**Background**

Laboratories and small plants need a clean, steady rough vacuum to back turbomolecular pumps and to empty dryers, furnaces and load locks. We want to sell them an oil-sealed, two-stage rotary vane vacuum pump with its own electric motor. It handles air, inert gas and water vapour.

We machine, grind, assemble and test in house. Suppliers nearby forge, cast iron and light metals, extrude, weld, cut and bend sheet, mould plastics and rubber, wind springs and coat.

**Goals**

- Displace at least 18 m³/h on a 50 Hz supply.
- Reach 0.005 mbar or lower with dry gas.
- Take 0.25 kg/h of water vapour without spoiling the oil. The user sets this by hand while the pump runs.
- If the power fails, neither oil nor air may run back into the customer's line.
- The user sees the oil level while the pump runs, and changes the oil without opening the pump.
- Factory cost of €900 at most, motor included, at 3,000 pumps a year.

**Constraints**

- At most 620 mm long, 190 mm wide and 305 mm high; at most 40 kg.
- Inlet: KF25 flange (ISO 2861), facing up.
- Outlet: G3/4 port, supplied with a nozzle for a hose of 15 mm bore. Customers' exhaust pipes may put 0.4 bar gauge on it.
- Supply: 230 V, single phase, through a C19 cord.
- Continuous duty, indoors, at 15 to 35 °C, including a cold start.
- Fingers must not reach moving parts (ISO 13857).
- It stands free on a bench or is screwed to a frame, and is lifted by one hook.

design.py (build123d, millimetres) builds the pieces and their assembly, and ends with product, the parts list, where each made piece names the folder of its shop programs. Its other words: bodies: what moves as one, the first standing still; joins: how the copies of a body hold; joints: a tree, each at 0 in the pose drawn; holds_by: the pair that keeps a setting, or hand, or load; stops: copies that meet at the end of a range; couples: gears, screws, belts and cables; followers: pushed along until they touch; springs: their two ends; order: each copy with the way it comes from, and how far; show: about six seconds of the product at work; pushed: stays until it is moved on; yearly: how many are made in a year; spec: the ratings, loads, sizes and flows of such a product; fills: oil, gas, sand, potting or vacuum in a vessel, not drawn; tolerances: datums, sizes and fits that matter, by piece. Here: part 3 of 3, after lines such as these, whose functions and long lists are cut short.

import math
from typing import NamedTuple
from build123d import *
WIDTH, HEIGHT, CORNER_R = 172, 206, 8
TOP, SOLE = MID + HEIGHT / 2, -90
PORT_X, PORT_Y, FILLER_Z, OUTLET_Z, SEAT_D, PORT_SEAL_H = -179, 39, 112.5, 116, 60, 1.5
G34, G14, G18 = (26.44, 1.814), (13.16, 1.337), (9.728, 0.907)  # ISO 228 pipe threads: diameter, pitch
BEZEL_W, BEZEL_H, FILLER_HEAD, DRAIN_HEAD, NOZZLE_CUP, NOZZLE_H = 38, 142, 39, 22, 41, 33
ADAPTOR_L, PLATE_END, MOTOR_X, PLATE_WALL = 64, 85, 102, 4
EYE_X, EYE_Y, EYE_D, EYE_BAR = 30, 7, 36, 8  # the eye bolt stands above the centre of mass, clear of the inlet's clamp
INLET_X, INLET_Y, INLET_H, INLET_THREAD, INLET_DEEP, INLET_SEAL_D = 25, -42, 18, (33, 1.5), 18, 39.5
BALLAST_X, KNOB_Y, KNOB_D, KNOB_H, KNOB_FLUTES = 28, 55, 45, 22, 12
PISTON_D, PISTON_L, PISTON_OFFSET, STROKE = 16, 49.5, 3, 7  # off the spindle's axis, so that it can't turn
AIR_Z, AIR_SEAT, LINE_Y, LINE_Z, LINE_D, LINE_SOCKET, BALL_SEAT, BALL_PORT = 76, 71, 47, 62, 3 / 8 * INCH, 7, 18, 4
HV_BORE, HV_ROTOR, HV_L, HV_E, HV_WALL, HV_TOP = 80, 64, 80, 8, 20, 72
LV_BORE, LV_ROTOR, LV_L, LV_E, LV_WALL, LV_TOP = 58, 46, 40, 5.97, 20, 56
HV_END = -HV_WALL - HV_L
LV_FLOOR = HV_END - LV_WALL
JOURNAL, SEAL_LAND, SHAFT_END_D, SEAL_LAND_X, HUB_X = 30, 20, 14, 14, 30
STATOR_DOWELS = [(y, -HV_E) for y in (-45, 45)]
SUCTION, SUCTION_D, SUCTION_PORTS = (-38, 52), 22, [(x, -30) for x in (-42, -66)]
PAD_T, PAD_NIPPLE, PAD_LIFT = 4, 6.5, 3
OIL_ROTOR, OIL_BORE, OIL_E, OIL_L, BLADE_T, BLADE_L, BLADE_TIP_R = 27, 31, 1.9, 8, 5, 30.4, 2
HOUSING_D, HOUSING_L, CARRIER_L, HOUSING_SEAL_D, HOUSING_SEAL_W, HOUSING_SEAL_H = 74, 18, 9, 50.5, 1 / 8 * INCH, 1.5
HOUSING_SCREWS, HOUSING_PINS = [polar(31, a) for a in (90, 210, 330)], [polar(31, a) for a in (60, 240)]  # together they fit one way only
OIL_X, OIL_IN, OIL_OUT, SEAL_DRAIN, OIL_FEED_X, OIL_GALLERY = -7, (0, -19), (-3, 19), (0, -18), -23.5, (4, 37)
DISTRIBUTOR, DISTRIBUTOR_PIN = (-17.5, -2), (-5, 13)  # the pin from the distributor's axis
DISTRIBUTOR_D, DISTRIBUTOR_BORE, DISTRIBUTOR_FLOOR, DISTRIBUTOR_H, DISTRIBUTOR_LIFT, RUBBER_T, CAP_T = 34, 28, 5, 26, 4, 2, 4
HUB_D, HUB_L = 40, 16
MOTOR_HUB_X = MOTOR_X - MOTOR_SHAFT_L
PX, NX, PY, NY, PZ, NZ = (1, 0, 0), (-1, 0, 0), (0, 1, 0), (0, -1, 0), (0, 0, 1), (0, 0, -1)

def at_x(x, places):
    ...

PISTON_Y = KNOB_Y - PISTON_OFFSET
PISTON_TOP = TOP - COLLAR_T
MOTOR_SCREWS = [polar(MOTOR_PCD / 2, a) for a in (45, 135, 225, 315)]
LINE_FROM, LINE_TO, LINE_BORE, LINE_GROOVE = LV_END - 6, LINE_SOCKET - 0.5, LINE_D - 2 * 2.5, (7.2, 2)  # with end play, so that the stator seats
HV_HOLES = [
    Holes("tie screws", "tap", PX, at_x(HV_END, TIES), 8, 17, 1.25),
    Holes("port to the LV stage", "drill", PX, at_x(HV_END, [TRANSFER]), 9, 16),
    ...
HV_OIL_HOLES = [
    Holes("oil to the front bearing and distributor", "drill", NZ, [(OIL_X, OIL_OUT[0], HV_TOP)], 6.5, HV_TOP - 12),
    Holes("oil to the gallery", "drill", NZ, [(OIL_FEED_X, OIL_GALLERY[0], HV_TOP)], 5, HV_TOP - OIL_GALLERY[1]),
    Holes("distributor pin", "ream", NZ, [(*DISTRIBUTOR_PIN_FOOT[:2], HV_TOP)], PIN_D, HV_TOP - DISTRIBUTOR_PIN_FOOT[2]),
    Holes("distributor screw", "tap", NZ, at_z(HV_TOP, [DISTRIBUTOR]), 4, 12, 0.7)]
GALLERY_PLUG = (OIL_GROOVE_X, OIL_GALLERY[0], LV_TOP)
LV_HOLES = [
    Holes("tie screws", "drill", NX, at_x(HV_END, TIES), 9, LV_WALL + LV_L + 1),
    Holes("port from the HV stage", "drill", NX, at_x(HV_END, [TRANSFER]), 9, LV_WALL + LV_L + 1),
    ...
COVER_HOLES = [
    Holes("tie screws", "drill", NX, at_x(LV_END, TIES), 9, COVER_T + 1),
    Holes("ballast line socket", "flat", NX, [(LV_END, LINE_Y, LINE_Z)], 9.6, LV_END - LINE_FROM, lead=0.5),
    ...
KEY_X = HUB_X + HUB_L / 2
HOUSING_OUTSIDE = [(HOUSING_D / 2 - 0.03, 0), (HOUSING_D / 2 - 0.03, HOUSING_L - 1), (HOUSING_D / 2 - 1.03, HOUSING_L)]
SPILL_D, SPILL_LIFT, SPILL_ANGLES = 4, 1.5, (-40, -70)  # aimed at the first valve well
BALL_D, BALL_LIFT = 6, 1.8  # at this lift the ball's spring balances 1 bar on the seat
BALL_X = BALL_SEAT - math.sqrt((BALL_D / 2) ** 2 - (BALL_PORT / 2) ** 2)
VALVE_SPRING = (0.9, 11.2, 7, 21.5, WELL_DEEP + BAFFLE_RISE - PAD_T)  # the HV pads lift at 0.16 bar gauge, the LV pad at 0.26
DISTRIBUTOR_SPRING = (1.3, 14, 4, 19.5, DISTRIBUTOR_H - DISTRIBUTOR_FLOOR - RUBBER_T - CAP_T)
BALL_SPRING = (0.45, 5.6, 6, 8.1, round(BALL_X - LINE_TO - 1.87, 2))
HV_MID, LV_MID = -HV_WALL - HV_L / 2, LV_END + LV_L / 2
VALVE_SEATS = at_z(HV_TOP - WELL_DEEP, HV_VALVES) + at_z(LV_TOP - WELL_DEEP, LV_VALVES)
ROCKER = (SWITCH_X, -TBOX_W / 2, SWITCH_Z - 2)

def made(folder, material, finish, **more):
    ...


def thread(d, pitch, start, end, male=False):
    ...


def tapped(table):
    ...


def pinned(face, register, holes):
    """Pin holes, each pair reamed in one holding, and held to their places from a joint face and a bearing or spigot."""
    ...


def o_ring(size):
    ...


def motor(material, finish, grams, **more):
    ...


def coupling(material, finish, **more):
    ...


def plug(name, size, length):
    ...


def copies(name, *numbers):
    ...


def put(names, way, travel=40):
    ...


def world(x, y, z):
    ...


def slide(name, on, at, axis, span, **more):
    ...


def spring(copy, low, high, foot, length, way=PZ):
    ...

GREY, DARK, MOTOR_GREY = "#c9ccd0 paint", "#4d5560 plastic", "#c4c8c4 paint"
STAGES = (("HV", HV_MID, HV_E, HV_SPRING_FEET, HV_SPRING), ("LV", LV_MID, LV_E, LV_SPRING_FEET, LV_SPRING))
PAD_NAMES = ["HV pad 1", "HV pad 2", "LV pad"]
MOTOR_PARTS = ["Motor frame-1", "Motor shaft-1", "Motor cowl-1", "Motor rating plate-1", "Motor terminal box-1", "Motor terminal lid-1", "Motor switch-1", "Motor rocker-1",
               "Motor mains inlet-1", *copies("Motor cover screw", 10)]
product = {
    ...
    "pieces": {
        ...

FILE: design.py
        "HV stator": made("hv_stator", "cast iron", "cast iron", threads=tapped(HV_HOLES + HV_OIL_HOLES)),
        "LV stator": made("lv_stator", "cast iron", "cast iron", threads=tapped(LV_HOLES)),
        "Rear cover": made("rear_cover", "cast iron", "cast iron", threads=tapped(COVER_HOLES)),
        "Rotor": made("rotor", "ductile iron", "steel"),
        "HV vane": made("hv_vane", "phenolic laminate", "#6b4226 plastic"),
        "LV vane": made("lv_vane", "phenolic laminate", "#6b4226 plastic"),
        "Oil blade": made("oil_blade", "phenolic laminate", "#6b4226 plastic"),
        "Oil pump housing": made("oil_pump_housing", "cast iron", "cast iron"),
        "Seal carrier": made("seal_carrier", "aluminium 6061-T6", "aluminium"),
        "Valve pad": made("valve_pad", "rubber FKM", "black rubber"),
        "HV baffle": made("hv_baffle", "steel DC01", "steel"),
        "LV baffle": made("lv_baffle", "steel DC01", "steel"),
        "Spray baffle": made("spray_baffle", "steel DC01", "steel"),
        "Distributor body": made("distributor_body", "aluminium 6061-T6", "aluminium"),
        "Distributor rubber": made("distributor_rubber", "rubber FKM", "black rubber"),
        "Distributor cap": made("distributor_cap", "free-cutting steel 11SMnPb30", "steel"),
        "Fan": made("fan", "PA6-GF30", "black plastic"),
        **{name: made(name.lower().replace(" ", "_"), "spring steel", "steel") for name in ("HV vane spring", "LV vane spring", "Valve spring", "Distributor spring", "Ball spring")},
        **{name: {"bought": size} for name, size in {
            "Rubber pad": "FOOT 30x3", "Skid screw": "ISO4762 M8x16", "Bearing plate screw": "ISO10642 M4x12", "Knob screw": "ISO4762 M4x8",
            "Ballast ball": "BALL 6", "Dowel": "ISO2338 6x20", "Locating pin": "ISO2338 4x10", "Tie screw": "ISO4762 M8x80", "Ear screw": "ISO4762 M8x30", "Top screw": "ISO4762 M8x120",
            "HV spring pin": "ISO2338 2.5x30", "LV spring pin": "ISO2338 2.5x20", "Housing screw": "ISO4762 M5x35", "Valve stud": "STUD M5x12", "Baffle screw": "ISO4762 M5x10",
            "Distributor screw": "ISO4762 M4x35", "Set screw": "ISO4026 M5x8",
            "Motor plate screw": "ISO4762 M8x25", "Motor screw": "ISO4762 M6x16"}.items()},
        "Oil box screw": {"bought": "ISO4762 M8x30", "finish": "zinc steel"},
        "Panel screw": {"bought": "ISO4762 M5x10", "finish": "zinc steel"},
        "Bezel screw": {"bought": "ISO10642 M6x12", "finish": "zinc steel"},
        "Inlet O-ring": o_ring("35.5x3"), "Piston O-ring": o_ring("11.6x2.4"), "Seat O-ring": o_ring("9.6x2.4"), "Line O-ring": o_ring("7x1.5"), "Adaptor O-ring": o_ring("80x3"), "Port O-ring": o_ring("27.5x3"),
        "Stator O-ring": o_ring("99.5x3"), "Housing O-ring": o_ring("48x2"), "Plug O-ring": o_ring("28x2"), "Drain O-ring": o_ring("13.6x2.4"),
        "Oil box O-ring": {"bought": "O-ring 200 x 3, FKM", "material": "rubber FKM", "finish": "black rubber"},
        "Sight glass O-ring": {"bought": "O-ring 69.5 x 3, FKM", "material": "rubber FKM", "finish": "black rubber"},
        "Inner shaft seal": {"bought": "rotary shaft seal 30 x 40 x 7, FKM, metal case, for 2 bar", "material": "rubber FKM", "finish": "black rubber"},
        "Outer shaft seal": {"bought": "rotary shaft seal 20 x 35 x 7, FKM, for 2 bar", "material": "rubber FKM", "finish": "black rubber"},
        "Sight glass": {"bought": "oblong gauge glass 110.5 x 30.5 x 8, toughened", "material": "glass", "finish": "clear"},
        "Inlet filter": {"bought": "stainless gauze cup filter 31 x 23", "material": "stainless steel 304", "finish": "stainless steel"},
        "Oil strainer": {"bought": "press-in gauze strainer 15 x 5", "material": "stainless steel 304", "finish": "stainless steel"},
        "Ballast filter": {"bought": "sintered bronze breather filter G1/8", "material": "brass", "finish": "brass", "threads": [thread(*G18, (0, 0, 0), (0, 0, -6), True)]},
        "Port plug": plug("M16x1.5", (16, 1.5), 10),
        "Cover plug": plug("R1/8", G18, 8),
        "Gallery plug": plug("R1/8", G18, 8),
        "Eye bolt": {"bought": "lifting eye bolt DIN580 M8, forged steel", "material": "mild steel S235", "finish": "zinc steel", "threads": [thread(8, 1.25, (0, 0, 0), (0, 0, -13), True)]},
        "Distributor washer": {"bought": "mudguard washer 4.3 x 15 x 1.2", "material": "mild steel S235", "finish": "steel"},
        "Rotor key": {"bought": "round-ended shaft key 5 x 5 x 12", "material": "steel C45", "finish": "bright steel"},
        "Pump hub": coupling("steel", "steel", threads=[thread(5, 0.8, (KEY_X, 0, HUB_D / 2), (KEY_X, 0, 9.3))]),
        "Motor hub": coupling("steel", "steel", threads=[thread(5, 0.8, (MOTOR_HUB_X + HUB_L / 2, 0, HUB_D / 2), (MOTOR_HUB_X + HUB_L / 2, 0, 12.3))]),
        "Coupling spider": coupling("polyurethane rubber", "red"),
        "Motor frame": motor("aluminium", MOTOR_GREY, 9200, threads=[thread(6, 1, (MOTOR_X, y, z), (MOTOR_X + 13, y, z)) for y, z in MOTOR_SCREWS]),
        "Motor shaft": motor("steel C45", "steel", 1300),
        "Motor cowl": motor("mild steel", MOTOR_GREY, 450),
        "Motor rating plate": motor("aluminium", "aluminium", 8),
        "Motor terminal box": motor("PA6 V0", "#c8ccca plastic", 550),
        "Motor terminal lid": motor("PA6 V0", "#d2d4d4 plastic", 110),
        "Motor switch": motor("PA6 V0", "#55585a plastic", 12),
        "Motor rocker": motor("PA6 V0", "black plastic", 4),
        "Motor mains inlet": motor("PA6 V0", "black plastic", 25),
        "Motor cover screw": motor("steel", "zinc steel", 0.6)},
    "tolerances": {
        "HV stator": pinned((0, 0, -45), (-5, JOURNAL / 2, 0), at_x(HV_END + 2, STATOR_DOWELS) + at_x(-2, HOUSING_PINS)),
        "LV stator": pinned((HV_END, 0, -45), (LV_FLOOR + 10, 0, LV_ROTOR / 2), at_x(HV_END - 2, STATOR_DOWELS)),
        "Oil pump housing": pinned((0, 0, -33), (HOUSING_L / 2, 0, HOUSING_OUTSIDE[0][0]), at_x(2, HOUSING_PINS))},
    "bodies": {
        "frame": ["Adaptor-1"],
        "shaft": ["Rotor-1", "Rotor key-1", "Pump hub-1", "Coupling spider-1", "Motor hub-1", *copies("Set screw", 2), "Fan-1", "Motor shaft-1"],
        **{f"{s} vane 1": [f"{s} vane-1"] for s, *_ in STAGES},
        # the pins float inside their springs, shut in between both vanes
        **{f"{s} vane 2": [f"{s} vane-2", *copies(f"{s} vane spring", len(feet)), *copies(f"{s} spring pin", len(feet))] for s, _, _, feet, _ in STAGES},
        "oil blade": ["Oil blade-1"],
        **{name: [f"Valve pad-{k}"] for k, name in enumerate(PAD_NAMES, 1)},
        "distributor": ["Distributor rubber-1", "Distributor cap-1"],
        "knob": ["Ballast spindle-1", "Ballast knob-1", "Knob screw-1", "Knob cap-1"],
        "piston": ["Ballast piston-1", "Piston O-ring-1", "Seat O-ring-1"],
        "ball": ["Ballast ball-1"],
        "rocker": ["Motor rocker-1"]},
    "joins": [  # screws on turning parts and inside the oil box take threadlocker; taper plugs and the distributor body are bedded in sealant
        *[[f"Rubber pad-{k}", f"Skid-{(k + 1) // 2}", "glue"] for k in (1, 2, 3, 4)],
        *[[f"Dowel-{k}", "HV stator-1" if k < 3 else "Adaptor-1", "press"] for k in (1, 2, 3, 4)],  # m6 in H7, shut in between two blind holes
        *[[f"Valve stud-{k}", "HV baffle-1" if k < 3 else "LV baffle-1", "press"] for k in (1, 2, 3)],  # self-clinching, their ribbed heads sunk into the sheet
        *[[pin, "HV stator-1", "press"] for pin in copies("Locating pin", 3)],
        ["Inner shaft seal-1", "HV stator-1", "press"], ["Outer shaft seal-1", "Seal carrier-1", "press"], ["Distributor rubber-1", "Distributor cap-1", "overmould"],
        ["Oil strainer-1", "HV stator-1", "press"], ["Knob cap-1", "Ballast knob-1", "press"]],
    "joints": [
        {"name": "shaft", "type": "hinge", "on": "frame", "moves": "shaft", "at": world(0, 0, 0), "axis": PX},
        *[slide(f"{s} vane 1", "shaft", (x, 0, 0), PZ, [0, 2 * e]) for s, x, e, *_ in STAGES],
        *[slide(f"{s} vane 2", "shaft", (x, 0, 0), NZ, [-2 * e, 0]) for s, x, e, *_ in STAGES],
        slide("oil blade", "shaft", (OIL_L / 2, 0, 0), PZ, [-2.2, 2.2]),  # the bore's throw and the play at the tips
        *[slide(name, "frame", seat, PZ, [0, PAD_LIFT], holds_by="load") for name, seat in zip(PAD_NAMES, VALVE_SEATS)],
        slide("distributor", "frame", (*DISTRIBUTOR, HV_TOP + DISTRIBUTOR_FLOOR), PZ, [0, DISTRIBUTOR_LIFT], holds_by="load"),
        slide("ball", "frame", (BALL_X, LINE_Y, LINE_Z), NX, [0, BALL_LIFT], holds_by="load"),
        {"name": "knob", "type": "hinge", "on": "frame", "moves": "knob", "at": world(BALLAST_X, KNOB_Y, TOP), "axis": PZ, "range": [0, 360 * STROKE]},  # anticlockwise opens; its thread locks itself
        slide("piston", "frame", (BALLAST_X, PISTON_Y, PISTON_TOP), NZ, [0, STROKE]),
        {"name": "rocker", "type": "hinge", "on": "frame", "moves": "rocker", "at": world(*ROCKER), "axis": NX, "range": [0, 18], "holds_by": ["Motor rocker-1", "Motor switch-1"]}],
    "stops": [
        {"joint": "piston", "at": 0, "between": ["Ballast piston-1", "Ballast spindle-1"]},
        {"joint": "piston", "at": STROKE, "between": ["Ballast piston-1", "Adaptor-1"]},
        *[{"joint": name, "at": 0, "between": [f"Valve pad-{k}", f"{name[:2]} stator-1"]} for k, name in enumerate(PAD_NAMES, 1)],
        *[{"joint": name, "at": PAD_LIFT, "between": [f"Valve pad-{k}", f"Valve stud-{k}"]} for k, name in enumerate(PAD_NAMES, 1)],
        {"joint": "distributor", "at": 0, "between": ["Distributor rubber-1", "Distributor body-1"]},
        {"joint": "distributor", "at": DISTRIBUTOR_LIFT, "between": ["Distributor cap-1", "Distributor washer-1"]},
        {"joint": "ball", "at": 0, "between": ["Ballast ball-1", "Adaptor-1"]}],
    "couples": [{"follows": "piston", "drive": "knob", "ratio": 1 / 360, "between": ["Ballast piston-1", "Ballast spindle-1"]}],
    "followers": [
        *[{"joint": f"{s} vane {k}", "between": [f"{s} vane-{k}", f"{s} stator-1"], "toward": 1} for s, *_ in STAGES for k in (1, 2)],
        {"joint": "oil blade", "between": ["Oil blade-1", "Oil pump housing-1"], "pushed": True}],
    "springs": [
        *[spring(f"{s} vane spring-{k}", f"{s} vane 2", f"{s} vane 1", foot, size[-1]) for s, _, _, feet, size in STAGES for k, foot in enumerate(feet, 1)],
        *[spring(f"Valve spring-{k}", name, "frame", (x, y, z + PAD_T), VALVE_SPRING[-1]) for k, (name, (x, y, z)) in enumerate(zip(PAD_NAMES, VALVE_SEATS), 1)],
        spring("Distributor spring-1", "distributor", "frame", (*DISTRIBUTOR, HV_TOP + DISTRIBUTOR_H - DISTRIBUTOR_SPRING[-1]), DISTRIBUTOR_SPRING[-1]),
        spring("Ball spring-1", "frame", "ball", (LINE_TO, LINE_Y, LINE_Z), BALL_SPRING[-1], PX)],
    "order": [
        {"group": "rotor", "steps": [{"put": ["Rotor-1"]}, put("HV vane-2", NZ), put(copies("HV spring pin", 2), PZ, 70), put(copies("HV vane spring", 2), PZ, 70), put("HV vane-1", PZ)]},
        {"group": "LV vanes", "steps": [{"put": ["LV vane-2"]}, put(copies("LV spring pin", 3), PZ), put(copies("LV vane spring", 3), PZ), put("LV vane-1", PZ)]},
        {"group": "cover", "steps": [{"put": ["Rear cover-1"]}, put("Stator O-ring-2", PX), put("Cover plug-1", PZ)]},
        {"group": "oil pump", "steps": [{"put": ["Oil pump housing-1"]}, put("Housing O-ring-1", NX)]},
        {"group": "carrier", "steps": [{"put": ["Seal carrier-1"]}, put("Outer shaft seal-1", NX), put("Housing O-ring-2", NX)]},
        {"group": "line", "steps": [{"put": ["Ballast line-1"]}, put("Line O-ring-1", NX), put("Line O-ring-2", PX)]},
        {"group": "unit", "steps": [
            {"put": ["HV stator-1"]}, put([*copies("Port plug", 2), "Locating pin-3"], PZ), put("Oil strainer-1", NZ), put(copies("Locating pin", 2), PX),
            put("Inner shaft seal-1", NX, 100), put("@rotor", NX, 160), put([*copies("Dowel", 2), "Stator O-ring-1"], NX, 80),
            put("LV stator-1", NX, 70), put("Gallery plug-1", PZ), put("@LV vanes", NX, 50), put("@cover", NX), put(copies("Tie screw", 4), NX, 100),
            put("Oil blade-1", PZ, 100), put("@oil pump", PX, 60), put("@carrier", PX), put(copies("Housing screw", 3), PX, 60),
            put("Rotor key-1", PZ, 90), put("Pump hub-1", PX), put("Set screw-1", PZ, 90)]},
        {"group": "HV baffle", "steps": [{"put": ["HV baffle-1"]}, put(copies("Valve stud", 2), PZ)]},
        {"group": "LV baffle", "steps": [{"put": ["LV baffle-1"]}, put("Valve stud-3", PZ)]},
        {"group": "distributor cap", "steps": [{"put": ["Distributor cap-1"]}, put("Distributor rubber-1", NZ)]},
        {"group": "oil box", "steps": [
            {"put": ["Oil box-1"]}, put("Oil box O-ring-1", PX), put("Sight glass O-ring-1", NX), put("Sight glass-1", NX), put("Bezel-1", NX), put(copies("Bezel screw", 2), NX),
            put("Drain O-ring-1", NX), put("Drain plug-1", NX), put(copies("Plug O-ring", 2), PZ), put(["Filler plug-1", "Outlet nozzle-1"], PZ)]},
        {"group": "motor", "steps": [
            {"put": MOTOR_PARTS}, put("Motor plate-1", NX, 60), put(copies("Motor screw", 4), NX, 60), put("Fan-1", NX, 60), put("Motor hub-1", NX), put("Set screw-2", PZ, 20), put("Coupling spider-1", NX)]},
        {"group": "piston", "steps": [{"put": ["Ballast piston-1"]}, put("Piston O-ring-1", PZ), put("Seat O-ring-1", NZ), put("Ballast spindle-1", PZ)]},
        {"put": ["Adaptor-1"]}, put(copies("Skid", 2), NZ), put(copies("Skid screw", 4), NZ, 50), put(copies("Rubber pad", 4), NZ),
        put(["Adaptor O-ring-1", "Port O-ring-1", "Ballast ball-1"], NX, 130), put("Ball spring-1", NX, 130), put("@line", NX, 110),
        put("@unit", NX, 240), put([*copies("Ear screw", 2), "Top screw-1"], NX, 200),
        put(copies("Valve pad", 3), PZ, 80), put(copies("Valve spring", 3), PZ, 80), put("@HV baffle", PZ, 70), put("@LV baffle", PZ, 70), put(copies("Baffle screw", 4), PZ, 80),
        put("Spray baffle-1", PZ, 100), put(copies("Baffle screw", 5, 6), NX),
        put("Distributor body-1", PZ, 70), put("@distributor cap", PZ, 70), *[put(f"Distributor {name}-1", PZ, 70) for name in ("spring", "washer", "screw")],
        put("@oil box", NX, 220), put(copies("Oil box screw", 4), NX, 230),
        put(copies("Dowel", 3, 4), PX, 150), put("@motor", PX, 150), put(copies("Motor plate screw", 4), PX, 300),
        put("Inlet filter-1", PZ, 80), put("Inlet O-ring-1", PZ, 60), put("Inlet-1", PZ, 70), put("Eye bolt-1", PZ),
        put("@piston", PZ, 110), put("Bearing plate-1", PZ, 60), put(copies("Bearing plate screw", 2), PZ, 60), put("Ballast knob-1", PZ), put("Knob screw-1", PZ), put("Knob cap-1", PZ),
        put("Ballast filter-1", PY), put("Side panel-1", NY), put("Side panel-2", PY), put("Panel screw-1", NY), put("Panel screw-2", PY)],
    "show": [
        {"move": {"rocker": 18}, "seconds": 0.5},
        {"move": {"shaft": 720, "distributor": 3, "HV pad 1": PAD_LIFT, "HV pad 2": PAD_LIFT, "LV pad": PAD_LIFT}, "seconds": 2, "steady": True},
        {"move": {"shaft": 1800, "HV pad 1": 0, "HV pad 2": 0, "LV pad": 1, "knob": 2160, "ball": BALL_LIFT}, "seconds": 3, "steady": True},
        {"move": {"rocker": 0, "distributor": 0, "LV pad": 0, "ball": 0}, "seconds": 0.5}],
    "fills": [{"in": "Oil box-1", "of": "mineral oil", "litres": 1.05}],
    "spec": {
        "size": [557, WIDTH, 274], "grams": 36000, "volts": 230, "watts": 750, "rpm": 1440, "ip": 44, "mbar": 0.001, "range_c": [13, 40],
        "mates": [["Inlet-1", "KF25 flange", world(INLET_X, INLET_Y, TOP + INLET_H), PZ], ["Oil box-1", "G3/4"], ["Oil box-1", "G1/4"], ["Motor plate-1", "PCD 100"]],
        "vacuum": ["Inlet-1", "Adaptor-1", "HV stator-1", "LV stator-1", "Rear cover-1", "Rotor-1"],
        "wetted": ["Inlet-1", "Adaptor-1", "HV stator-1", "LV stator-1", "Rear cover-1", "Rotor-1", "Oil box-1"],
        "meets": ["air", "water vapour", "mineral oil"],
        "flows": [  # the vanes carry the gas from each suction side to its exhaust side
            {"of": "air", "bar": 1, "in": world(INLET_X, INLET_Y, TOP + INLET_H - 4), "out": world(HV_MID, -36, -15)},
            {"of": "air", "bar": 1, "in": world(INLET_X, *SUCTION), "out": world(*SUCTION_PORTS[1], 30), "bore": 14},  # between gauze and chamber
            {"of": "air", "bar": 0.5, "in": world(HV_MID, 36, -15), "out": world(PORT_X, PORT_Y, OUTLET_Z + NOZZLE_H - 2),
             "open": {"HV pad 1": PAD_LIFT, "HV pad 2": PAD_LIFT}, "shut": {"HV pad 1": 0, "HV pad 2": 0}},
            {"of": "air", "bar": 0.5, "in": world(LV_MID, 20, -20), "out": world(PORT_X, PORT_Y, OUTLET_Z + NOZZLE_H - 2), "open": {"LV pad": PAD_LIFT}, "shut": {"LV pad": 0}},
            {"of": "air", "bar": 1, "in": world(BALLAST_X, AIR_SEAT + 6, AIR_Z), "out": world(LV_MID, 20, -20), "open": {"knob": 360 * STROKE, "ball": BALL_LIFT}, "shut": {"knob": 0, "ball": BALL_LIFT}},
            {"of": "mineral oil", "bar": 0.45, "in": world(OIL_X, OIL_OUT[0], 40), "out": world(*GALLERY_PLUG[:2], 28), "open": {"distributor": SPILL_LIFT}, "shut": {"distributor": 0}}],
        "loads": [{"in": "Oil box-1", "bar": 0.5}, *[{"in": copy, "bar": 1} for copy in ("Inlet-1", "HV stator-1", "LV stator-1", "Rear cover-1")],
                  {"joint": "shaft", "newton_metres": 5}, {"joint": "knob", "newton_metres": 2},
                  {"on": "Eye bolt-1", "newtons": 1100, "way": PZ, "at": world(EYE_X, EYE_Y, TOP + EYE_D - EYE_BAR)}],
        "work": [{"drive": "knob", "by": "finger", "out": "piston", "travel": STROKE, "newtons": 20}]}}
